Subject: Self-closing basin tap for school and station washrooms

Hello,

Our washroom customers keep paying for taps left running. We want a self-closing push-button basin tap: one palm push, about 5 seconds of water, then it stops by itself. At 3 bar we accept 4 to 7 seconds. The caretaker must be able to change the time with the water on. There is no power at the basins, and we want no batteries.

It takes one supply, cold or premixed, at 0.5 to 8 bar and up to 65 °C, and must pass a 16 bar test. A push of 50 N must be enough at 3 bar, and 80 N at 8 bar. Flow stays under 6 L/min.

It stands in one hole of 28 to 30 mm, in decks 1 to 26 mm thick, on a G1/2 connector with a flat washer. The outlet needs an internal M24 x 1 thread to EN 246 for the fittings our customers stock. Tall taps get knocked, so keep the height to 120 mm above the deck. The water should leave at least 90 mm in front of the hole's centre, and the button should face the user.

People lean on spouts: allow 300 N down at the outlet. Allow 150 N on the button, straight or from the side. Cleaners use descaler daily, and it must stay bright. Wearing parts must come out from above with hand tools.

We plan 20,000 a year at a factory cost of about €24, complete with fixings and under 0.8 kg. We have a foundry, machining, presses, tube bending, brazing, polishing and plating. Suppliers nearby do forgings, zinc, plastic and rubber mouldings, springs, ceramics and electronics.

Regards,
Product manager, washroom fittings

**Design reasoning**

**What the brief comes down to**

The tap needs a valve that a palm opens and that closes slowly without power, from 0.5 to 8 bar. The worst loads are 16 bar inside, 300 N on the spout and 150 N on the button. Height, the two threads and the basin hole fix the room.

**Timing five seconds with water alone**

1. *A water damper times the closing.* A push drives a piston down a closed cup, and a spring pulls it back as fast as the cup refills. A 16 mm bore has 201 mm², so a 6 mm stroke sweeps 1.2 mL. A 10 mm bore would need a 15.4 mm stroke for the same volume, and 20.5 mm at the longest setting, which is 8 mm here. That adds 12.5 mm both above the head and below the seat, and makes the tap more than 120 mm tall, over the limit.

2. *The cup refills through a groove.* A 60° V, 0.2 mm deep, has 0.023 mm². At 3 bar the piston pulls with about 19 N (spring 15.5, pressure on the rod 8.5, less an estimated 5 of friction), which is 0.95 bar over the bore. With an estimated loss of 1.7 velocity heads, water enters at 10.5 m/s, or 0.24 mL/s: 5.0 s. A drilled hole of that area would be 0.17 mm wide and would hold grit. The seal wipes the groove and each push flushes it.

3. *A V-shaped lip seal makes the push quick.* It folds inward on the way down and spreads on the way up.

4. *Stroke sets the time.* An adjustable needle would sit in the water, behind the closed valve. Instead a stop bush under the cap moves 1 mm a turn, up to 8 mm of stroke. Its O-ring holds the setting.

**Closing with the supply, not against it**

5. *The washer closes upward, under the seat.* A washer closing against the supply would need a spring of 0.8 MPa x 64 mm² = 51 N at 8 bar. Once open, the palm would hold that plus friction, over 50 N. With the supply helping, a 1 N/mm spring with 12.6 N at rest is enough. The push at 3 bar is 12.6 + 0.3 x 64 + 5 = 37 N.

6. *The seat bore is 8 mm round a 6 mm rod.* This leaves 22 mm² for water. A larger seat would pass more but raise the push at 8 bar.

**A valve that lifts out from above**

7. *Seat, rod, damper and bush form one cartridge.* A seat cut in the body would mean taking the tap off the basin when it wears. The cartridge screws in by M24 x 1 and has spanner flats 21 mm across. One O-ring seals it to the outside; another, in a 5 mm bridge across the column, separates inlet from outlet. All four O-rings use 1.5 mm cord.

8. *Materials follow the water.* Cartridge and piston are CW617N brass, the rod is 303 stainless, bush and sleeve are acetal, and rubber is EPDM.

**One casting from connector to spout**

9. *The column leans 25° forward*, so that the button faces the user. The spout rises 28° and turns down through a quarter bend.

10. *Body, spout and shank are one brass casting.* A turned column with a brazed tube spout needs no die, but adds joints to make, test and polish. A separate shank adds a thread and a seal. The cost aim and 20,000 a year favour one die and one sand core.

11. *Cast walls are 2.8 mm.* At 16 bar the widest round wall sees 1.6 x 27.9 / (2 x 2.8) = 8 MPa. For 300 N on the outlet, 75 mm is a lever on the safe side: 300 x 75 / 507 mm³ = 44 MPa in the 19 mm spout.

12. *The shank stands out 52 mm.* Gasket 1, deck 26, washer 5 and nut 9 leave 11 mm for the connector.

13. *The foot flares to 48 mm.* A plain column would end on a gasket reaching 18 mm ahead of the hole's centre. There 1.5 kN of clamp holds 27 Nm, but 300 N on the outlet brings 28 Nm, and the back of the foot may start to lift. The flared foot's 47 mm gasket reaches 23.5 mm, and overlaps a 30 mm hole by 8.5 mm all round.

**Making it**

- Body: gravity die cast in CC754S round one sand core, machined along the axes of shank, column and outlet, polished, plated with nickel and chrome. It needs even walls above the foot, a feeder at the foot, which is the thickest part, and core prints at all three openings.
- Cartridge body, cap, aerator housing: turned brass, plated. The cartridge's seat, rod guide and glands are cut in one chucking.
- Piston, push rod, stop bush: turned from bar; the rod's sealing length is ground.
- Damper sleeve: injection moulded, then tapped. A ground rib on the core forms the groove; two slides form the windows.
- Deck washer: injection moulded with 1° draft.
- Back nut: hot forged, then faced, drilled and tapped.
- Lip seal, base gasket: compression moulded. Seat washer and aerator seal: cut from sheet.
- Spring: coiled from 1.1 mm stainless wire.
- Bought: O-rings, M3 set screw, strainer, and a standard aerator insert with a 5 L/min regulator.

**Putting it together**

1. Press the strainer into the body's shank.
2. Draw the lip seal on the piston, lay the washer in its cup, and screw in the rod with a removable thread lock.
3. Fit the cartridge's O-rings and the stop bush, two turns back from home.
4. Feed the rod in from below. Add spring and cap, and tighten the set screw on the rod's flat.
5. Screw on the damper sleeve, then screw the cartridge into the body.
6. Fit insert and seal in the aerator housing and screw it in.
7. Purge, check for leaks and set the time.
8. Add base gasket, deck washer and back nut.

**Check against the brief**

- Run time at 3 bar, 4 to 7 s: 5.0 s by sum; to be tested. It is estimated at 6.3 s at 0.5 bar and 3.8 s at 8 bar.
- Setting with the water on: met. A 1.5 mm key frees the cap and, with the spring lifted off, a deep 10 mm socket turns the bush.
- No power: met.
- Push: 37 N at 3 bar and 69 N at 8 bar, both within limits by sum; friction to be tested.
- Closing at 0.5 bar: the spring keeps 10.6 N at the longest stroke, against about 5 N of friction; to be tested.
- Flow under 6 L/min: met by the 5 L/min regulator.
- 16 bar: 8 MPa in the cast wall; every body to be leak-tested. 65 °C: materials chosen for it; to be tested.
- Hole, deck, G1/2 and M24 x 1: met. At a 28 mm hole the gasket's cone must squeeze in; to be tested.
- Height: met, about 105 mm. Outlet: met, 105 mm forward at the spout's face. Button facing the user: met, 25°.
- 300 N on the spout: the casting holds at 44 MPa, as CC754S yields at about 120 MPa. The shank would see 68 MPa even if it took all 33 Nm alone. A clamp of 1.5 kN holds the foot down by sum: 300 N x 86.5 mm = 26 Nm against 1.5 kN x 23.5 mm = 35 Nm. At least 1.1 kN must remain as the rubber relaxes, which isn't shown; the nut's torque is to be worked out for it. How far the foot tips on its rubber is to be tested with 300 N on the spout.
- 150 N on the button: a straight push ends on the stop bush at 2.6 MPa. From the side, at the longest stroke, the rod sees 105 MPa, under the 190 MPa at which 303 yields. The bush sees about 33 MPa, which acetal bears cold; at 65 °C, with a notch at the thread relief, it isn't shown. Work it out hot, or turn the bush from brass.
- Bright under descaler: plated outside; to be tested.
- Service from above: met for the cartridge and its seals, given some 170 mm of free height above the deck to draw it out. The strainer is reached only from below; the buyer is to be asked whether it counts as a wearing part.
- Mass under 0.8 kg: estimated 0.70 kg; to be weighed.
- €24: not costed; to be added up before release. The one-piece casting, common O-ring cord and standard insert serve it.

**Weak spots still open**

- A blocked groove leaves the water running; the strainer only makes this less likely. It needs a mesh finer than the groove, or the sleeve two grooves that share its area, proved with grit and scale.
- An error of 0.01 mm in groove depth changes the time by 10%, which just over half a turn of the bush corrects.
- The 22 mm² at the seat loses an estimated 0.2 bar at 5 L/min, so the stream will be weak at 0.5 bar. The buyer has yet to say how little will do.
- The spout has only 0.8 to 1 mm of wall beside the M24 thread, outside the seal; try it with an overtightened housing, and thicken the nose if it cracks.
- The 48 mm foot needs a flat place of that size around the hole, which a narrow basin ledge may lack; ask for the customers' basin sizes.

design.py (build123d, millimetres) builds the pieces and their assembly, and ends with product, the parts list, where each made piece names the folder of its shop programs. Its other words: bodies: what moves as one, the first standing still; joins: how the copies of a body hold; joints: a tree, each at 0 in the pose drawn; holds_by: the pair that keeps a setting, or hand, or load; stops: copies that meet at the end of a range; springs: their two ends; order: each copy with the way it comes from, and how far; show: about six seconds of the product at work; stands: false if it is held, hung or bolted down; mounted: what a wall, door or bench holds; yearly: how many are made in a year; spec: the ratings, loads, sizes and flows of such a product.

FILE: design.py
"""Self-closing push-button basin tap with a water-damped cartridge."""
from functools import cache
from math import cos, radians, sin, tan

from build123d import *


# Body: the origin is the middle of its foot
LEAN, COLUMN, FOOT_D, TOP_D = 25, 76.5, 33.5, 29.5
FLARE_D, FLARE_RIM, FLARE_TOP_D, FLARE_TOP = 48, 2, 20, 10  # the round foot: its rim, and the cone that runs up into the column
RISE, ROOT, RUN, DROP = 28, 27, 98.5, 13.5  # the spout: slope, start on the column's axis, and its mouth along and below it
SPOUT_D, NOSE_D, THROAT, BACK, BLEND = 19, 26, 8, 17, 3.5
STRAIGHTS, BENDS, SWELL = 10, 6, 0.8  # lofted sections along the spout's straight and through its bend; the share of the bend in which it swells
WALL, CORNER_R, FLOOR, COLLAR = 2.8, 1.5, 4, 11  # cast wall, inside corners, floor of the inlet chamber, threaded collar
BRIDGE_TOP, BRIDGE_LOW, WEB_STEP = -25, -30, 0.3  # the wall between inlet chamber and spout, below the top face
CORED_D, FEED_D, OUTLET_D, INNER_THROAT = 20, 13, 16, 4.5  # cored openings at cartridge, shank and mouth
ROOF = [0, 0, 1, 2.4, 0.8]  # how far the spout's passage rises and narrows under the blend, section by section
RIB_D, RIB_Z, RIB_T = 28, -5, 3.5  # the rib in the mouth on which the aerator's seat is cut
SEAL_BORE, SEAL_DEPTH, LAND_BORE = 25, 3, 22

# Threads
FINE = 1  # pitch of all the large metric threads
CARTRIDGE_THREAD, SLEEVE_THREAD, BUSH_THREAD = 24, 18, 12
AERATOR_THREAD, MOUTH_TAP, MOUTH_DEPTH = 24, 4.5, 6  # M24 x 1 outlet to EN 246
G_HALF, G_PITCH, G_LEAD = 20.955, 25.4 / 14, 1.3  # G1/2 B inlet to ISO 228
ROD_THREAD, ROD_PITCH, ROD_CLEAR_D, ROD_CLEAR = 5, 0.8, 5.3, 2  # the piston is counterbored past the rod's run-out
RELIEF_W, RELIEF_DEPTH, THREAD_LEAD, BREAK = 1.5, 0.7, 0.7, 0.3

# O-rings: one cord, squeezed by 20%, and by 13% on the sliding rod
CORD, GLAND, SLIDING_GLAND, GLAND_W = 1.5, 1.2, 1.3, 2.2
TOP_RING, LAND_RING, ROD_RING, BUSH_RING = 22, 19, 6, 14
BORE_LEAD, LEAD_ANGLE = 0.6, 30  # their lead-ins

# Cartridge body: heights from the underside of its flange
FLANGE_D, FLANGE_T, FLANGE_R = 29, 2.3, 1.2
HEAD_D, FLATS_AF, FLATS_Z, FLATS_R, FLATS_TURN = 24.5, 21, 3.5, 1.5, -16
HEAD_TOP, THREAD_END, WAIST_D, LAND_D = 16.5, -10, 17, LAND_BORE - 0.1
LAND_RING_Z, SPIGOT_END, SEAT_Z = -27.8, -37, -38
SEAT_BORE, SEAT_D, SEAT_FOOT, SEAT_EDGE = 8, 9, 11.5, 0.15
PORT_D, PORT_Z, PORTS = 5, -21.5, 4
POCKET_D, BUSH_TAP, BUSH_DRILL = 17, -9.5, -11
GUIDE_D, GUIDE_END, ROD_RING_Z = 6, -18, -14.5  # the rod's lower guide; the stop bush is its upper one

# Cap: heights from the edge of its skirt
CAP_Z, SKIRT_D, CAP_D, CAP_H, DOME, CAP_EDGE = 14, 27.5, 31.8, 17.5, 3.5, 0.5
CAP_BORE, CAP_DEPTH, CAP_HOLE, CAP_HOLE_L, CAP_CHIPS = 25, 11, 5.5, 7.5, 0.5
SCREW_D, SCREW_PITCH, SCREW_L, SCREW_KEY = 3, 0.5, 8, 1.5  # ISO 4026 set screw
SCREW_Z, SCREW_CLEAR_D, SCREW_SEAT = 14.5, 3.2, 9.5  # its hole at the back, counterbored down to this radius

# Valve and damper
STROKE, LONGEST = 6, 8  # set by the stop bush, 1 mm a turn: at 3 bar the water runs 2.4 s at 3 mm, 5 s at 6 and 6.9 s at 8
SPRING_D, WIRE, COILS, SPRING_FREE = 16, 1.1, 4, 29
BUSH_D, BUSH_BORE, BUSH_FLANGE, BUSH_STUD, BUSH_NECK, KEY_AF = POCKET_D - 0.2, GUIDE_D + 0.1, 4, 12, 10, 10  # bush and sleeve take a 10 mm socket
SEAT_WASHER_D, SEAT_WASHER_ID, SEAT_WASHER_T, SEAT_BITE = 12, 6, 3, 0.4
ROD_D, ROD_STUD, ROD_STEP_D, ROD_STEP, ROD_COLLAR_D, ROD_COLLAR = GUIDE_D - 0.05, 7.5, 6.5, 2.5, 7.5, 1
PIN_D, PIN_AF, PIN_FLATS = CAP_HOLE - 0.05, 4, 3.5  # the rod's top passes its O-ring freely; its flats take the set screw or a spanner
CUP_RIM, CUP_LOW, CUP_AF, STEM_D, HUB_D, HUB_TOP, HUB_LOW = 2, -1.9, 14, 13, 11, -4.1, -7.9  # piston: heights from its cup's floor
DAMPER_BORE, BLEED_DEPTH, BLEED_ANGLE = 16, 0.2, 60  # 1.2 mL swept, refilled at 0.24 mL/s through a moulded V that each push flushes
PISTON_D, PISTON_LOW, NOSE_CONE, PISTON_TAP, PISTON_DRILL = DAMPER_BORE - 0.6, -12, 3, -8.8, -10.2
LIP_H, LIP_HEEL, LIP_T = 3.5, 1.5, 0.8
LIP_ID, LIP_OD = HUB_D - 0.4, DAMPER_BORE + 0.2  # as moulded; it is stretched on the hub, and only its lip meets the bore
HEEL_D = 14.4  # the seal's heel stands well clear of the bore, so that the water passes it on a quick push
SLEEVE_D, SLEEVE_TAP, SLEEVE_MOUTH, SLEEVE_CONE, SLEEVE_WALL, SLEEVE_KEY, SLEEVE_DRAFT = 21.5, 8, 13, 14.2, 2, 3, 0.6
WINDOW_W, WINDOW_H, WINDOW_Z = 9, 4, -10.5

# Aerator: heights from the spout's end face
RING_D, RING_H, RING_GAP, RING_AF, RING_FLATS = 24, 11, 1, 22, 2.7
RING_TOP, RING_BORE, LEDGE_D = -4, 20.2, 18.6
SEAL_OD, SEAL_ID, SEAL_T = 22, 15, 2.5  # squeezed to 2
INSERT_D, INSERT_COLLAR, BARREL_D, INSERT_H = 20, 4.5, 18, 13  # standard-size insert
INSERT_BORE, JET_RINGS, JET_W, JET_RIB, JET_L = 16, (6.4, 3.2), 2.2, 0.6, 3

# Below the foot, for a basin hole of 28 to 30 in a deck of 1 to 26
SHANK_L, SHANK_BAND = 52, 3
STRAINER_D, STRAINER_Z, STRAINER_H, STRAINER_T, STRAINER_PRESS = 15, 8, 4, 0.4, 0.1
MESH_PITCH, MESH_HOLES, MESH_REACH = 2, 6, 6
GASKET_D, GASKET_ID, GASKET_T = 47, 21, 1  # it lies under the whole foot, and carries the whole clamp
CONE_D, CONE_TIP, CONE_H = 30, 27.5, 4  # the gasket's cone wedges in the hole and centres the tap
WASHER_D, WASHER_ID, WASHER_H, WASHER_RECESS, WASHER_FLOOR, WASHER_DRAFT = 40, 21.4, 5, 31, 1.8, 1
DECK = 20  # the nut stands as clamped under a basin of this thickness
NUT_AF, NUT_H, NUT_FLANGE_D, NUT_FLANGE_T, NUT_DRAFT, NUT_R = 27, 9, 38, 2.5, 3, 1

# Worked out
CUP_Z = SEAT_Z + SEAT_BITE - SEAT_WASHER_T
CEILING_Z = CAP_Z + CAP_DEPTH
ROD_L, SPRING_L = CEILING_Z + CAP_HOLE_L - CUP_Z, BUSH_NECK + STROKE
PIN_FLATS_Z = CAP_Z + SCREW_Z - CUP_Z
BUSH_Z = CEILING_Z - SPRING_L - BUSH_FLANGE
POCKET_Z = BUSH_Z + STROKE - LONGEST  # the bush lands here at the longest stroke
SLEEVE_DEPTH = BRIDGE_LOW - CUP_Z - PISTON_LOW + LONGEST + 1  # the piston never reaches the sleeve's floor
RING_END, LEDGE_Z = RING_GAP + RING_H, RING_TOP + INSERT_COLLAR
TOP = Rot(0, LEAN, 0) * Pos(0, 0, COLUMN)  # the body's top face; z runs up the valve
SPOUT = Rot(0, LEAN, 0) * Pos(0, 0, ROOT) * Rot(0, 90 - RISE - LEAN, 0)  # z runs along the spout, x below it
MOUTH = SPOUT * Pos(DROP, 0, RUN) * Rot(0, 90, 0)  # the spout's end face; z runs with the jet


def section(*outlines):
    """Half section of a round piece, from (diameter, height) corners."""
    with BuildSketch(Plane.XZ) as half:
        Polygon(*[(d / 2, z) for outline in outlines for d, z in outline], align=None)
    return half.sketch


def spigot(d, shoulder, end, relief=RELIEF_W):
    """Outline of a male thread from its shoulder to its end, with relief and chamfers."""
    way, root = (1 if end > shoulder else -1), d - 2 * RELIEF_DEPTH
    return [(root, shoulder), (root, shoulder + way * relief), (d, shoulder + way * relief),
            (d, end - way * THREAD_LEAD), (d - 2 * THREAD_LEAD, end)]


def drafted(d, length, angle=SLEEVE_DRAFT):
    """What is left of a diameter after a length of draft."""
    return d - 2 * length * tan(radians(angle))


def column(wall, high, low=-COLUMN - FOOT_D / 2):
    """The tapering column, less a wall, between two heights below its top face."""
    def across(z):
        return TOP_D - 2 * wall - (FOOT_D - TOP_D) * z / COLUMN
    with BuildPart() as cone:
        revolve(section([(0, low), (across(low), low), (across(high), high), (0, high)]), Axis.Z)
    return TOP * Rot(0, 0, 180) * cone.part


def spout(straight_d, mouth_d, throat, roof=()):
    """A tube that runs up the spout and swells through its bend."""
    r, back = straight_d / 2, BACK - (NOSE_D - mouth_d) / 2
    low, high = RUN - mouth_d / 2 - throat, RUN + mouth_d / 2 - back
    lifts = [*roof, *[0] * (STRAIGHTS - len(roof))]
    rows = [((r, low * k / STRAIGHTS), (-r - lift, high * k / STRAIGHTS), straight_d - lift) for k, lift in enumerate(lifts)]
    for t in (k / BENDS for k in range(BENDS + 1)):
        down, along, grown = t * t, t * (2 - t), min(t / SWELL, 1)
        rows.append(((r + (DROP - r) * down, low + throat * along), (-r + (DROP + r) * down, high + back * along),
                     straight_d + (mouth_d - straight_d) * grown * grown * (3 - 2 * grown)))
    with BuildPart() as tube:
        for under, over, width in rows:
            under, over = ((SPOUT * Pos(x, 0, z)).position for x, z in (under, over))
            across = under - over
            with BuildSketch(Plane((under + over) / 2, across, across.cross(Axis.Y.direction))):
                Circle(width / 2)
                scale(by=(across.length / width, 1, 1))
        loft()
    return tube.part


@cache
def body_outside():
    """Column and spout as one solid shape, blended where they meet."""
    with BuildPart() as shape:
        add(column(0, 0))
        split(bisect_by=Plane.XY)
        add(spout(SPOUT_D, NOSE_D, THROAT))
        cone = shape.faces().filter_by(GeomType.CONE)[0]
        fillet([edge for hole in cone.inner_wires() for edge in hole.edges()], BLEND)
    return shape.part


def parted(shape, z, side):
    """What lies on one side of the bridge, with its corners rounded."""
    part = shape.split(Plane(TOP).offset(z), side)
    return part.fillet(CORNER_R, part.faces().filter_by(GeomType.PLANE).filter_by_position(Axis.X, 0, RUN / 2).edges())


@cache
def waterway():
    """The cored room: shank, inlet chamber, outlet gallery and spout passage, with the bridge between them."""
    chambers = column(WALL, -COLLAR).split(Plane.XY.offset(FLOOR))
    passage = spout(SPOUT_D - 2 * WALL, NOSE_D - 2 * WALL, INNER_THROAT, ROOF)
    root = SPOUT * Rot(0, 0, 180) * Solid.make_cylinder(SPOUT_D / 2 - WALL, RUN / 2)
    with BuildPart() as room:
        with BuildSketch(Plane(TOP)):
            Circle(CORED_D / 2)
        extrude(amount=BRIDGE_LOW - WALL)
        add(parted(chambers, BRIDGE_TOP, Keep.TOP))
        add(parted(chambers, BRIDGE_LOW, Keep.BOTTOM))
        with BuildSketch(Plane.XY.offset(-SHANK_L)):
            Circle(FEED_D / 2)
        extrude(amount=SHANK_L + FLOOR + 1)
        add(parted(passage, BRIDGE_TOP + WEB_STEP, Keep.TOP))
        with BuildSketch(Plane(MOUTH).offset(RIB_Z)):
            Circle(RIB_D / 2)
            Circle(OUTLET_D / 2, mode=Mode.SUBTRACT)
        extrude(amount=-RIB_T, mode=Mode.SUBTRACT)
        add(parted(root, BRIDGE_LOW - WEB_STEP, Keep.BOTTOM))
    return room.part


LEAD_OUT = 2 * BORE_LEAD * tan(radians(LEAD_ANGLE))
CARTRIDGE_SEAT = [(SEAL_BORE + LEAD_OUT, 0), (SEAL_BORE, -BORE_LEAD), (SEAL_BORE, -SEAL_DEPTH),
                  (CARTRIDGE_THREAD, -SEAL_DEPTH), (CARTRIDGE_THREAD, -COLLAR - 1), (LAND_BORE + LEAD_OUT, -COLLAR - 1),
                  (LAND_BORE + LEAD_OUT, BRIDGE_TOP), (LAND_BORE, BRIDGE_TOP - BORE_LEAD), (LAND_BORE, BRIDGE_LOW - WALL)]
SHANK = [(G_HALF - 2 * G_LEAD, -SHANK_L), (G_HALF, G_LEAD - SHANK_L), (G_HALF, 0)]
FLARE = [(FLARE_D, 0), (FLARE_D, FLARE_RIM), (FLARE_TOP_D, FLARE_TOP)]  # it keeps the clamp ahead of a load on the spout
MOUTH_PILOT = AERATOR_THREAD - FINE


def make_body():
    with BuildPart() as body:
        add(body_outside())
        revolve(section([(0, -SHANK_L)], SHANK, FLARE, [(0, FLARE_TOP)]), Axis.Z)  # cast on: flared foot, and shank with a flat end for the connector's washer
        for d, depth in ((MOUTH_PILOT, MOUTH_DEPTH), (AERATOR_THREAD, MOUTH_TAP)):
            with Locations(MOUTH):
                Cylinder(d / 2, 2 * depth, mode=Mode.SUBTRACT)
        add(waterway(), mode=Mode.SUBTRACT)
        revolve(TOP * section([(0, 0)], CARTRIDGE_SEAT, [(0, BRIDGE_LOW - WALL)]), Axis(TOP), mode=Mode.SUBTRACT)
        with BuildSketch(Plane.XY.offset(-SHANK_L)):
            Circle(STRAINER_D / 2)
        extrude(amount=STRAINER_Z, mode=Mode.SUBTRACT)
    return body.part


TOP_GLAND_D, LAND_GLAND_D, ROD_GLAND_D = SEAL_BORE - 2 * GLAND, LAND_BORE - 2 * GLAND, ROD_D + 2 * SLIDING_GLAND
SEAT_LIP = [(SEAT_FOOT, SPIGOT_END), (SEAT_D, SEAT_Z)]
SEAT_MOUTH = [(SEAT_BORE + 2 * SEAT_EDGE, SEAT_Z), (SEAT_BORE, SEAT_Z + SEAT_EDGE)]
GUIDE_CONE = (SEAT_BORE - GUIDE_D) / 2 * tan(radians(31))  # left by the drill's point
POCKET = [(POCKET_D + LEAD_OUT, HEAD_TOP), (POCKET_D, HEAD_TOP - BORE_LEAD), (POCKET_D, POCKET_Z), (BUSH_THREAD, POCKET_Z)]
BUSH_PILOT = BUSH_THREAD - FINE


def make_cartridge_body():
    head = [(HEAD_D - 2 * BREAK, HEAD_TOP), (HEAD_D, HEAD_TOP - BREAK),
            (HEAD_D, FLANGE_T), (FLANGE_D, FLANGE_T), (FLANGE_D, BREAK), (FLANGE_D - 2 * BREAK, 0)]
    neck = [(TOP_GLAND_D, 0), (TOP_GLAND_D, -GLAND_W), (CARTRIDGE_THREAD, -GLAND_W),
            (CARTRIDGE_THREAD, THREAD_END + THREAD_LEAD), (CARTRIDGE_THREAD - 2 * THREAD_LEAD, THREAD_END)]
    land = [(WAIST_D, THREAD_END), (WAIST_D, BRIDGE_TOP), (LAND_D, BRIDGE_TOP),
            (LAND_D, BRIDGE_LOW + BREAK), (LAND_D - 2 * BREAK, BRIDGE_LOW)]
    bore = [*SEAT_MOUTH, (SEAT_BORE, GUIDE_END - GUIDE_CONE), (GUIDE_D, GUIDE_END), (GUIDE_D, BUSH_DRILL),
            (BUSH_PILOT, BUSH_DRILL), (BUSH_PILOT, BUSH_TAP), (BUSH_THREAD, BUSH_TAP), *POCKET[::-1]]
    with BuildPart() as cartridge:
        revolve(section(head, neck, land, spigot(SLEEVE_THREAD, BRIDGE_LOW, SPIGOT_END), SEAT_LIP, bore), Axis.Z)
        fillet(cartridge.edges().filter_by_position(Axis.Z, FLANGE_T, FLANGE_T).filter_by(GeomType.CIRCLE).sort_by(SortBy.RADIUS)[-1], FLANGE_R)
        with BuildSketch(Plane.XY.offset(LAND_RING_Z)):
            Circle(LAND_BORE / 2)
            Circle(LAND_GLAND_D / 2, mode=Mode.SUBTRACT)
        with BuildSketch(Plane.XY.offset(ROD_RING_Z)):
            Circle(ROD_GLAND_D / 2)
        extrude(amount=GLAND_W / 2, both=True, mode=Mode.SUBTRACT)
        for plane in (Plane.XZ, Plane.YZ):  # four spanner flats, rounded at their feet
            with BuildSketch(plane), Locations((0, FLATS_Z + HEAD_TOP / 2)), GridLocations(FLATS_AF + HEAD_D, 0, 2, 1):
                RectangleRounded(HEAD_D, HEAD_TOP, FLATS_R)
            extrude(amount=HEAD_D, both=True, mode=Mode.SUBTRACT)
        with Locations((0, 0, PORT_Z)), PolarLocations(0, PORTS // 2, angular_range=180):
            Cylinder(PORT_D / 2, LAND_D, rotation=(0, 90, 0), mode=Mode.SUBTRACT)
    return cartridge.part


DOME_R = ((CAP_D / 2) ** 2 + DOME ** 2) / (2 * DOME)
CAP_PILOT, CAP_FLOOR = CAP_HOLE - 0.2, CAP_DEPTH + CAP_HOLE_L


def make_cap():
    hole = [(0, CAP_FLOOR), (CAP_PILOT, CAP_FLOOR), (CAP_PILOT, CAP_FLOOR - CAP_CHIPS), (CAP_HOLE, CAP_FLOOR - CAP_CHIPS),
            (CAP_HOLE, CAP_DEPTH), (CAP_BORE, CAP_DEPTH), (CAP_BORE, 0)]
    with BuildPart() as cap:
        with BuildSketch(Plane.XZ) as half:
            with BuildLine():
                Polyline((0, 0), (SKIRT_D / 2, 0), (CAP_D / 2, CAP_H))
                RadiusArc((CAP_D / 2, CAP_H), (0, CAP_H + DOME), -DOME_R)
                Line((0, CAP_H + DOME), (0, 0))
            make_face()
            fillet(half.vertices().sort_by(Axis.X)[-2:], CAP_EDGE)
        revolve(axis=Axis.Z)
        revolve(section(hole, [(0, 0)]), Axis.Z, mode=Mode.SUBTRACT)
        for d, start in ((SCREW_D, 0), (SCREW_CLEAR_D, SCREW_SEAT)):
            with BuildSketch(Plane.YZ.offset(-start)), Locations((0, SCREW_Z)):
                Circle(d / 2)
            extrude(amount=-CAP_D, mode=Mode.SUBTRACT)
    return cap.part


def make_cap_screw():
    with BuildPart() as screw:
        Cylinder(SCREW_D / 2, SCREW_L, align=(Align.CENTER, Align.CENTER, Align.MAX))
        with BuildSketch():
            RegularPolygon(SCREW_KEY / 2, 6, major_radius=False)
        extrude(amount=-SCREW_KEY, mode=Mode.SUBTRACT)
    return screw.part


BUSH_TOP, BUSH_GLAND_D = BUSH_FLANGE + BUSH_NECK, POCKET_D - 2 * GLAND


def make_stop_bush():  # guides the rod, seats the spring and stops the cap; with the cap off, it is turned to set the time
    flange = [(BUSH_BORE, -BUSH_STUD), *spigot(BUSH_THREAD, 0, -BUSH_STUD)[::-1], (BUSH_D, 0), (BUSH_D, BUSH_FLANGE), (BUSH_BORE, BUSH_FLANGE)]
    with BuildPart() as bush:
        revolve(section(flange), Axis.Z)
        with BuildSketch(Plane.XY.offset(BUSH_FLANGE / 2)):
            Circle(POCKET_D / 2)
            Circle(BUSH_GLAND_D / 2, mode=Mode.SUBTRACT)
        extrude(amount=GLAND_W / 2, both=True, mode=Mode.SUBTRACT)
        with BuildSketch(Plane.XY.offset(BUSH_FLANGE)):
            RegularPolygon(KEY_AF / 2, 6, major_radius=False, rotation=30)
            Circle(BUSH_BORE / 2, mode=Mode.SUBTRACT)
        extrude(amount=BUSH_NECK)
    return bush.part


# The rod from each end to its collar, up from the floor of the piston's cup
ROD_FOOT = [(ROD_THREAD - 2 * THREAD_LEAD, -ROD_STUD), (ROD_THREAD, THREAD_LEAD - ROD_STUD), (ROD_THREAD, 0),
            (ROD_STEP_D, 0), (ROD_STEP_D, ROD_STEP), (ROD_COLLAR_D, ROD_STEP)]
STEM_LOW, STEM_TOP = ROD_STEP + 2 * ROD_COLLAR, ROD_L - CAP_HOLE_L


def rod_head(stem):
    return [(PIN_D - 2 * LEAD_OUT, ROD_L), (PIN_D, ROD_L - 2 * BORE_LEAD), (PIN_D, STEM_TOP - BREAK), (stem, STEM_TOP - BREAK - BORE_LEAD),
            (stem, STEM_LOW), (ROD_COLLAR_D, ROD_STEP + ROD_COLLAR)]


def make_push_rod():
    with BuildPart() as rod:
        revolve(section([(0, -ROD_STUD)], ROD_FOOT, rod_head(ROD_D)[::-1], [(0, ROD_L)]), Axis.Z)
        with Locations((0, 0, PIN_FLATS_Z)), GridLocations(PIN_AF + ROD_D, 0, 2, 1):
            Box(ROD_D, ROD_D, PIN_FLATS, mode=Mode.SUBTRACT)
    return rod.part


PISTON_NOSE = [(HUB_D - 1, PISTON_LOW), (PISTON_D, PISTON_LOW + NOSE_CONE)]  # the lip seal is drawn on over this cone
PISTON_PILOT = ROD_THREAD - ROD_PITCH

def make_piston():  # with its connecting stem and the cup for the seat washer
    hole = [(0, PISTON_DRILL), (PISTON_PILOT, PISTON_DRILL), (PISTON_PILOT, PISTON_TAP), (ROD_THREAD, PISTON_TAP),
            (ROD_THREAD, -ROD_CLEAR), (ROD_CLEAR_D, -ROD_CLEAR), (ROD_CLEAR_D, 0)]
    cup = [(SEAT_WASHER_D, 0), (SEAT_WASHER_D, CUP_RIM), (PISTON_D, CUP_RIM), (PISTON_D, CUP_LOW)]
    groove = [(STEM_D, CUP_LOW), (STEM_D, HUB_TOP), (HUB_D, HUB_TOP), (HUB_D, HUB_LOW), (PISTON_D, HUB_LOW)]
    with BuildPart() as piston:
        revolve(section(hole, cup, groove, PISTON_NOSE[::-1], [(0, PISTON_LOW)]), Axis.Z)
        with BuildSketch(Plane.XY.offset(CUP_LOW)):  # spanner flats
            Circle(PISTON_D)
            Rectangle(CUP_AF, 2 * PISTON_D, mode=Mode.SUBTRACT)
        extrude(amount=CUP_RIM - CUP_LOW, mode=Mode.SUBTRACT)
    return piston.part


LIP_VEE = [(LIP_OD - 2 * LIP_T, LIP_H), (HEEL_D - 2 * LIP_T, LIP_HEEL), (LIP_ID + 2 * LIP_T, LIP_HEEL), (LIP_ID + 2 * LIP_T, LIP_H)]

def make_lip_seal():  # the V opens upward: it folds on the push and spreads on the return
    with BuildPart() as seal:
        revolve(section([(LIP_ID, LIP_H), (LIP_ID, 0), (HEEL_D, 0), (HEEL_D, LIP_HEEL), (LIP_OD, LIP_H)], LIP_VEE), Axis.Z)
    return seal.part


SLEEVE_PILOT, SLEEVE_L = SLEEVE_THREAD - FINE, SLEEVE_DEPTH + SLEEVE_WALL


def sleeve_outside():
    with BuildPart() as cup:
        revolve(section([(0, 0), (SLEEVE_D, 0), (drafted(SLEEVE_D, SLEEVE_L), -SLEEVE_L), (0, -SLEEVE_L)]), Axis.Z)
        fillet(cup.edges().filter_by(GeomType.CIRCLE).sort_by(Axis.Z)[0], SLEEVE_WALL)
        with BuildSketch(Plane.XY.offset(-SLEEVE_L)):
            RegularPolygon(KEY_AF / 2, 6, major_radius=False)
        extrude(amount=-SLEEVE_KEY)
    return cup.part


def sleeve_room():
    """Mouth, damper bore and bleed groove, as the mould's core forms them."""
    run = SLEEVE_DEPTH - SLEEVE_CONE
    top, low, hollow = drafted(DAMPER_BORE, -run / 3), drafted(DAMPER_BORE, 2 * run / 3), KEY_AF - 2 * SLEEVE_WALL
    with BuildPart() as room:
        revolve(section([(0, 0), (drafted(SLEEVE_PILOT, -SLEEVE_TAP), 0), (drafted(SLEEVE_PILOT, SLEEVE_MOUTH - SLEEVE_TAP), -SLEEVE_MOUTH),
                         (top, -SLEEVE_CONE), (low, -SLEEVE_DEPTH), (hollow, -SLEEVE_DEPTH),
                         (hollow, -SLEEVE_DEPTH - SLEEVE_KEY), (0, -SLEEVE_DEPTH - SLEEVE_KEY)]), Axis.Z)
        fillet(room.edges().filter_by(GeomType.CIRCLE).filter_by_position(Axis.Z, -SLEEVE_L - SLEEVE_KEY, 1 - SLEEVE_DEPTH), SLEEVE_WALL / 4)
        for d, z in ((drafted(top, SLEEVE_MOUTH - SLEEVE_CONE), -SLEEVE_MOUTH), (low, -SLEEVE_DEPTH)):
            with BuildSketch(Plane.XY.offset(z)), Locations((0, d / 2 + BLEED_DEPTH)):
                Polygon((0, 0), (-tan(radians(BLEED_ANGLE / 2)), -1), (tan(radians(BLEED_ANGLE / 2)), -1), align=None)
        loft()
    return room.part


def sleeve_window(side):
    with BuildPart() as window:
        with BuildSketch(Plane.YZ), Locations((0, WINDOW_Z)):
            SlotOverall(WINDOW_W, WINDOW_H)
        extrude(amount=side * 2 * SLEEVE_D)
    return window.part


def make_damper_sleeve():  # a closed cup, tightened by its hexagon against the cartridge's shoulder; the push ends on the stop bush, not here
    with BuildPart() as sleeve:
        add(sleeve_outside())
        add([sleeve_room(), sleeve_window(1), sleeve_window(-1)], mode=Mode.SUBTRACT)
        Cylinder(SLEEVE_THREAD / 2, 2 * SLEEVE_TAP, mode=Mode.SUBTRACT)
    return sleeve.part


def make_aerator_housing():
    outside = [*spigot(AERATOR_THREAD, RING_GAP, RING_TOP, RING_GAP)[::-1], (RING_D, RING_GAP), (RING_D, RING_END - BREAK), (RING_D - 2 * BREAK, RING_END)]
    inside = [(LEDGE_D, RING_END), (LEDGE_D, LEDGE_Z), (RING_BORE, LEDGE_Z), (RING_BORE, RING_TOP)]
    with BuildPart() as housing:
        revolve(section(outside, inside), Axis.Z)
        with BuildSketch(Plane.XY.offset(RING_END)):
            Circle(RING_D)
            Rectangle(RING_AF, 2 * RING_D, mode=Mode.SUBTRACT)
        extrude(amount=-RING_FLATS, mode=Mode.SUBTRACT)
    return housing.part


def make_aerator_insert():  # bought; its regulator and meshes are left out
    with BuildPart() as insert:
        revolve(section([(INSERT_BORE, 0), (INSERT_D, 0), (INSERT_D, INSERT_COLLAR), (BARREL_D, INSERT_COLLAR), (BARREL_D, INSERT_H),
                         (0, INSERT_H), (0, INSERT_H - JET_L), (INSERT_BORE, INSERT_H - JET_L)]), Axis.Z)
        with BuildSketch():
            for radius in JET_RINGS:
                Circle(radius + JET_W / 2)
                Circle(radius - JET_W / 2, mode=Mode.SUBTRACT)
            with PolarLocations(0, 3, angular_range=180):
                Rectangle(BARREL_D, JET_RIB, mode=Mode.SUBTRACT)
        extrude(amount=INSERT_H, mode=Mode.SUBTRACT)
    return insert.part


def make_strainer():  # bought; its mesh is drawn coarse
    with BuildPart() as strainer:
        Cylinder((STRAINER_D + STRAINER_PRESS) / 2, STRAINER_H, align=(Align.CENTER, Align.CENTER, Align.MAX))
        offset(amount=-STRAINER_T, openings=strainer.faces().sort_by(Axis.Z)[0])
        with BuildSketch():
            with Locations([p for p in GridLocations(MESH_PITCH, MESH_PITCH, MESH_HOLES, MESH_HOLES).local_locations if p.position.length < MESH_REACH]):
                Rectangle(MESH_PITCH - STRAINER_T, MESH_PITCH - STRAINER_T)
        extrude(amount=-STRAINER_T, mode=Mode.SUBTRACT)
    return strainer.part


def nut_forging():
    """Flange and hexagon, with their draft and radii."""
    with BuildPart() as forging:
        with BuildSketch():
            Circle(NUT_FLANGE_D / 2)
        extrude(amount=NUT_FLANGE_T, taper=NUT_DRAFT)
        with BuildSketch(Plane.XY.offset(NUT_FLANGE_T)):
            hexagon = RegularPolygon(NUT_AF / 2, 6, major_radius=False)
            fillet(hexagon.vertices(), 2 * NUT_R)
        extrude(amount=NUT_H - NUT_FLANGE_T, taper=NUT_DRAFT)
        fillet(forging.edges().filter_by_position(Axis.Z, NUT_FLANGE_T, NUT_FLANGE_T), NUT_R)
        fillet(forging.edges().group_by(Axis.Z)[-1], NUT_R)
    return forging.part


def make_back_nut():  # G1/2
    with BuildPart() as nut:
        add(nut_forging())
        Hole(G_HALF / 2)
    return nut.part


def ring(outer, inner, height):
    with BuildPart() as flat:
        with BuildSketch():
            Circle(outer / 2)
            Circle(inner / 2, mode=Mode.SUBTRACT)
        extrude(amount=height)
    return flat.part


def make_return_spring():  # a coil with closed ends, drawn as the tube that it fills
    return ring(SPRING_D, SPRING_D - 2 * WIRE, SPRING_L)


def make_seat_washer():
    return ring(SEAT_WASHER_D, SEAT_WASHER_ID, SEAT_WASHER_T)


def make_aerator_seal():
    return ring(SEAL_OD, SEAL_ID, SEAL_T)


def make_base_gasket():
    with BuildPart() as gasket:
        with BuildSketch():
            Circle(GASKET_D / 2)
        extrude(amount=GASKET_T)
        Cone(CONE_TIP / 2, CONE_D / 2, CONE_H, align=(Align.CENTER, Align.CENTER, Align.MAX))
        Hole(GASKET_ID / 2)
    return gasket.part


def make_deck_washer():  # a shallow cup: the nut slips on its floor, and under a thin deck its recess takes the gasket's cone
    with BuildPart() as washer:
        revolve(section([(WASHER_ID, 0), (WASHER_D, 0), (drafted(WASHER_D, WASHER_H, WASHER_DRAFT), WASHER_H), (WASHER_RECESS, WASHER_H),
                         (drafted(WASHER_RECESS, WASHER_H - WASHER_FLOOR, WASHER_DRAFT), WASHER_FLOOR), (WASHER_ID, WASHER_FLOOR)]), Axis.Z)
        fillet(washer.edges().filter_by(GeomType.CIRCLE).group_by(Axis.Z)[1].sort_by(SortBy.RADIUS)[-1], WASHER_FLOOR / 3)
    return washer.part


def make_o_ring(bore):
    with BuildPart() as o_ring:
        Torus((bore + CORD) / 2, CORD / 2)
    return o_ring.part


BASE = Pos(0, 0, SHANK_L)  # the body's foot
VALVE, OUTLET, CLAMP = BASE * TOP, BASE * MOUTH, BASE * Pos(0, 0, -GASKET_T - DECK - WASHER_H)

if __name__ == "__main__":
    assembly = Compound(children=[
        BASE * make_body(),  # Body-1
        VALVE * Rot(0, 0, FLATS_TURN) * make_cartridge_body(),  # Cartridge body-1
        VALVE * Pos(0, 0, CAP_Z) * make_cap(),  # Cap-1
        VALVE * Pos(-PIN_AF / 2 - SCREW_L, 0, CAP_Z + SCREW_Z) * Rot(0, -90, 0) * make_cap_screw(),  # Cap screw-1
        VALVE * Pos(0, 0, BUSH_Z + BUSH_FLANGE) * make_return_spring(),  # Return spring-1
        VALVE * Pos(0, 0, BUSH_Z) * make_stop_bush(),  # Stop bush-1
        VALVE * Pos(0, 0, CUP_Z) * make_push_rod(),  # Push rod-1
        VALVE * Pos(0, 0, CUP_Z) * make_seat_washer(),  # Seat washer-1
        VALVE * Pos(0, 0, CUP_Z) * make_piston(),  # Piston-1
        VALVE * Pos(0, 0, CUP_Z + HUB_LOW) * make_lip_seal(),  # Lip seal-1
        VALVE * Pos(0, 0, BRIDGE_LOW) * Rot(0, 0, 90) * make_damper_sleeve(),  # Damper sleeve-1
        VALVE * Pos(0, 0, -GLAND_W / 2) * make_o_ring(TOP_RING),  # Upper O-ring-1
        VALVE * Pos(0, 0, LAND_RING_Z) * make_o_ring(LAND_RING),  # Lower O-ring-1
        VALVE * Pos(0, 0, ROD_RING_Z) * make_o_ring(ROD_RING),  # Rod O-ring-1
        VALVE * Pos(0, 0, BUSH_Z + BUSH_FLANGE / 2) * make_o_ring(BUSH_RING),  # Bush O-ring-1
        OUTLET * make_aerator_housing(),  # Aerator housing-1
        OUTLET * Pos(0, 0, RING_TOP) * make_aerator_insert(),  # Aerator insert-1
        OUTLET * Pos(0, 0, (RING_TOP - MOUTH_DEPTH - SEAL_T) / 2) * make_aerator_seal(),  # Aerator seal-1
        BASE * Pos(0, 0, STRAINER_Z - SHANK_L) * make_strainer(),  # Strainer-1
        BASE * Pos(0, 0, -GASKET_T) * make_base_gasket(),  # Base gasket-1
        CLAMP * make_deck_washer(),  # Deck washer-1
        CLAMP * Rot(180, 0, 0) * make_back_nut(),  # Back nut-1
    ])


def on(place, z):
    """A point on the z axis of a place."""
    return list((place * Pos(0, 0, z)).position)


def thread(male, d, pitch, start, end):
    """A thread along a piece's own z, or between two of its points."""
    start, end = ([0, 0, p] if not isinstance(p, list) else p for p in (start, end))
    return {"male": male, "d": d, "pitch": pitch, "from": start, "to": end}


def made(folder, material, finish, *threads):
    return {"folder": folder, "material": material, "finish": finish, "threads": list(threads)}


def put(copy, way, travel):
    return {"put": [copy], "from": way, "travel": travel}


UP, JET, REAR = list(Plane(TOP).z_dir), list(Plane(MOUTH).z_dir), list(-Plane(TOP).x_dir)
DOWN, UPSTREAM, BELOW = [-v for v in UP], [-v for v in JET], [0, 0, -1]
SETTING = [360 * (STROKE - LONGEST) / FINE, 360 * STROKE / FINE]  # the stop bush turns from the pocket's floor up to the cap
# Brass, acetal and EPDM are the drinking-water qualities of their grades; the rubber is 70 Shore A, seat washer and base gasket 85
BRASS, CAST_BRASS, STAINLESS, ROD_STEEL = "brass CW617N", "brass CC754S", "stainless steel 304", "stainless steel 303"
ACETAL, EPDM, WHITE, BLACK = "acetal (POM)", "rubber EPDM", "white plastic", "black rubber"

product = {
    "name": "Self-closing push-button basin tap",
    "yearly": 20000,
    "pieces": {
        "Body": made("body", CAST_BRASS, "chrome", thread(False, CARTRIDGE_THREAD, FINE, on(TOP, -SEAL_DEPTH), on(TOP, -COLLAR)),
                     thread(True, G_HALF, G_PITCH, -SHANK_L, -SHANK_BAND), thread(False, AERATOR_THREAD, FINE, on(MOUTH, 0), on(MOUTH, -MOUTH_TAP))),
        "Cartridge body": made("cartridge_body", BRASS, "chrome", thread(True, CARTRIDGE_THREAD, FINE, -GLAND_W, THREAD_END),
                               thread(True, SLEEVE_THREAD, FINE, BRIDGE_LOW - RELIEF_W, SPIGOT_END), thread(False, BUSH_THREAD, FINE, POCKET_Z, BUSH_TAP)),
        "Cap": made("cap", BRASS, "chrome"),
        "Cap screw": {"bought": f"ISO4026 M{SCREW_D}x{SCREW_L}", "material": STAINLESS, "finish": "stainless steel"},
        "Return spring": made("return_spring", STAINLESS, "stainless steel"),
        "Stop bush": made("stop_bush", ACETAL, WHITE, thread(True, BUSH_THREAD, FINE, -RELIEF_W, -BUSH_STUD)),
        "Push rod": made("push_rod", ROD_STEEL, "stainless steel", thread(True, ROD_THREAD, ROD_PITCH, -ROD_STUD, -ROD_CLEAR)),
        "Seat washer": made("seat_washer", EPDM, BLACK),
        "Piston": made("piston", BRASS, "brass", thread(False, ROD_THREAD, ROD_PITCH, -ROD_CLEAR, PISTON_TAP)),
        "Lip seal": made("lip_seal", EPDM, BLACK),
        "Damper sleeve": made("damper_sleeve", ACETAL, WHITE, thread(False, SLEEVE_THREAD, FINE, 0, -SLEEVE_TAP)),
        "Upper O-ring": {"bought": f"ORING {TOP_RING}x{CORD}", "material": EPDM},
        "Lower O-ring": {"bought": f"ORING {LAND_RING}x{CORD}", "material": EPDM},
        "Rod O-ring": {"bought": f"ORING {ROD_RING}x{CORD}", "material": EPDM},
        "Bush O-ring": {"bought": f"ORING {BUSH_RING}x{CORD}", "material": EPDM},
        "Aerator housing": made("aerator_housing", BRASS, "chrome", thread(True, AERATOR_THREAD, FINE, 0, RING_TOP)),
        "Aerator insert": {"bought": "standard-size aerator insert for M24 housings, with 5 L/min flow regulator", "material": ACETAL,
                           "finish": "light grey plastic", "grams": 2},
        "Aerator seal": made("aerator_seal", EPDM, BLACK),
        "Strainer": {"bought": "stainless mesh strainer cup 15 x 4", "material": STAINLESS, "finish": "stainless steel", "grams": 0.5},
        "Base gasket": made("base_gasket", EPDM, BLACK),
        "Deck washer": made("deck_washer", ACETAL, WHITE),
        "Back nut": made("back_nut", BRASS, "brass", thread(False, G_HALF, G_PITCH, 0, NUT_H)),
    },
    "bodies": {"tap": ["Body-1"], "button": ["Cap-1", "Cap screw-1", "Push rod-1", "Seat washer-1", "Piston-1", "Lip seal-1"],
               "bush": ["Stop bush-1", "Bush O-ring-1"]},
    "joins": [["Strainer-1", "Body-1", "press"],
              ["Piston-1", "Push rod-1", "glue"]],  # screwed, with a removable thread lock
    # the bush moves the end of the push, which is stated for the works setting only
    "joints": [{"name": "push", "type": "slide", "on": "tap", "moves": "button", "at": on(VALVE, ROD_RING_Z), "axis": DOWN, "range": [0, STROKE]},
               {"name": "time", "type": "screw", "on": "tap", "moves": "bush", "at": on(VALVE, BUSH_Z), "axis": UP, "pitch": FINE,
                "range": SETTING, "holds_by": ["Bush O-ring-1", "Cartridge body-1"]}],
    "stops": [{"joint": "push", "at": 0, "between": ["Seat washer-1", "Cartridge body-1"]},
              {"joint": "push", "at": STROKE, "between": ["Cap-1", "Stop bush-1"]},
              {"joint": "time", "at": SETTING[0], "between": ["Stop bush-1", "Cartridge body-1"]},
              {"joint": "time", "at": SETTING[1], "between": ["Stop bush-1", "Cap-1"]}],
    "springs": [{"copy": "Return spring-1", "from": ["bush", on(VALVE, BUSH_Z + BUSH_FLANGE)], "to": ["button", on(VALVE, CEILING_Z)]}],
    "order": [
        {"put": ["Body-1"]},
        put("Strainer-1", BELOW, 12),
        {"group": "plunger", "steps": [{"put": ["Piston-1"]}, put("Lip seal-1", DOWN, 12), put("Seat washer-1", UP, 10), put("Push rod-1", UP, 15)]},
        {"group": "ringed bush", "steps": [{"put": ["Stop bush-1"]}, put("Bush O-ring-1", UP, 15)]},
        {"group": "cartridge", "steps": [
            {"put": ["Cartridge body-1"]}, put("Rod O-ring-1", UP, 35), put("Upper O-ring-1", DOWN, 40), put("Lower O-ring-1", DOWN, 15),
            put("@ringed bush", UP, 30), put("@plunger", DOWN, 75), put("Return spring-1", UP, 30), put("Cap-1", UP, 25),
            put("Cap screw-1", REAR, 15), put("Damper sleeve-1", DOWN, 25)]},
        put("@cartridge", UP, 70),
        {"group": "aerator", "steps": [{"put": ["Aerator housing-1"]}, put("Aerator insert-1", UPSTREAM, 15), put("Aerator seal-1", UPSTREAM, 10)]},
        put("@aerator", JET, 10),
        put("Base gasket-1", BELOW, 55), put("Deck washer-1", BELOW, 35), put("Back nut-1", BELOW, 35),
    ],
    "show": [{"move": {"push": STROKE}, "seconds": 0.5}, {"move": {"push": 0}, "seconds": 5, "steady": True}],
    "stands": False,
    "mounted": ["Base gasket-1", "Deck washer-1"],  # the back nut clamps a basin between them, which is left out
    "spec": {
        "mates": [["Body-1", "G1/2"], ["Body-1", "M24x1"]],
        "celsius": [5, 65],
        "loads": [{"in": "Body-1", "bar": 16}, {"joint": "push", "newtons": 150},
                  {"on": "Body-1", "newtons": 300, "way": BELOW, "at": on(OUTLET, -NOSE_D / 2)},  # someone leans on the spout
                  {"on": "Cap-1", "newtons": 150, "way": [0, 1, 0], "at": on(VALVE, CAP_Z + CAP_H)}],  # a knock from the side
        "flows": [{"of": "water", "bar": 8, "in": [0, 0, 1], "out": on(OUTLET, RING_GAP),
                   "open": {"push": STROKE}, "shut": {"push": 0}, "bore": 5}],
    },
}
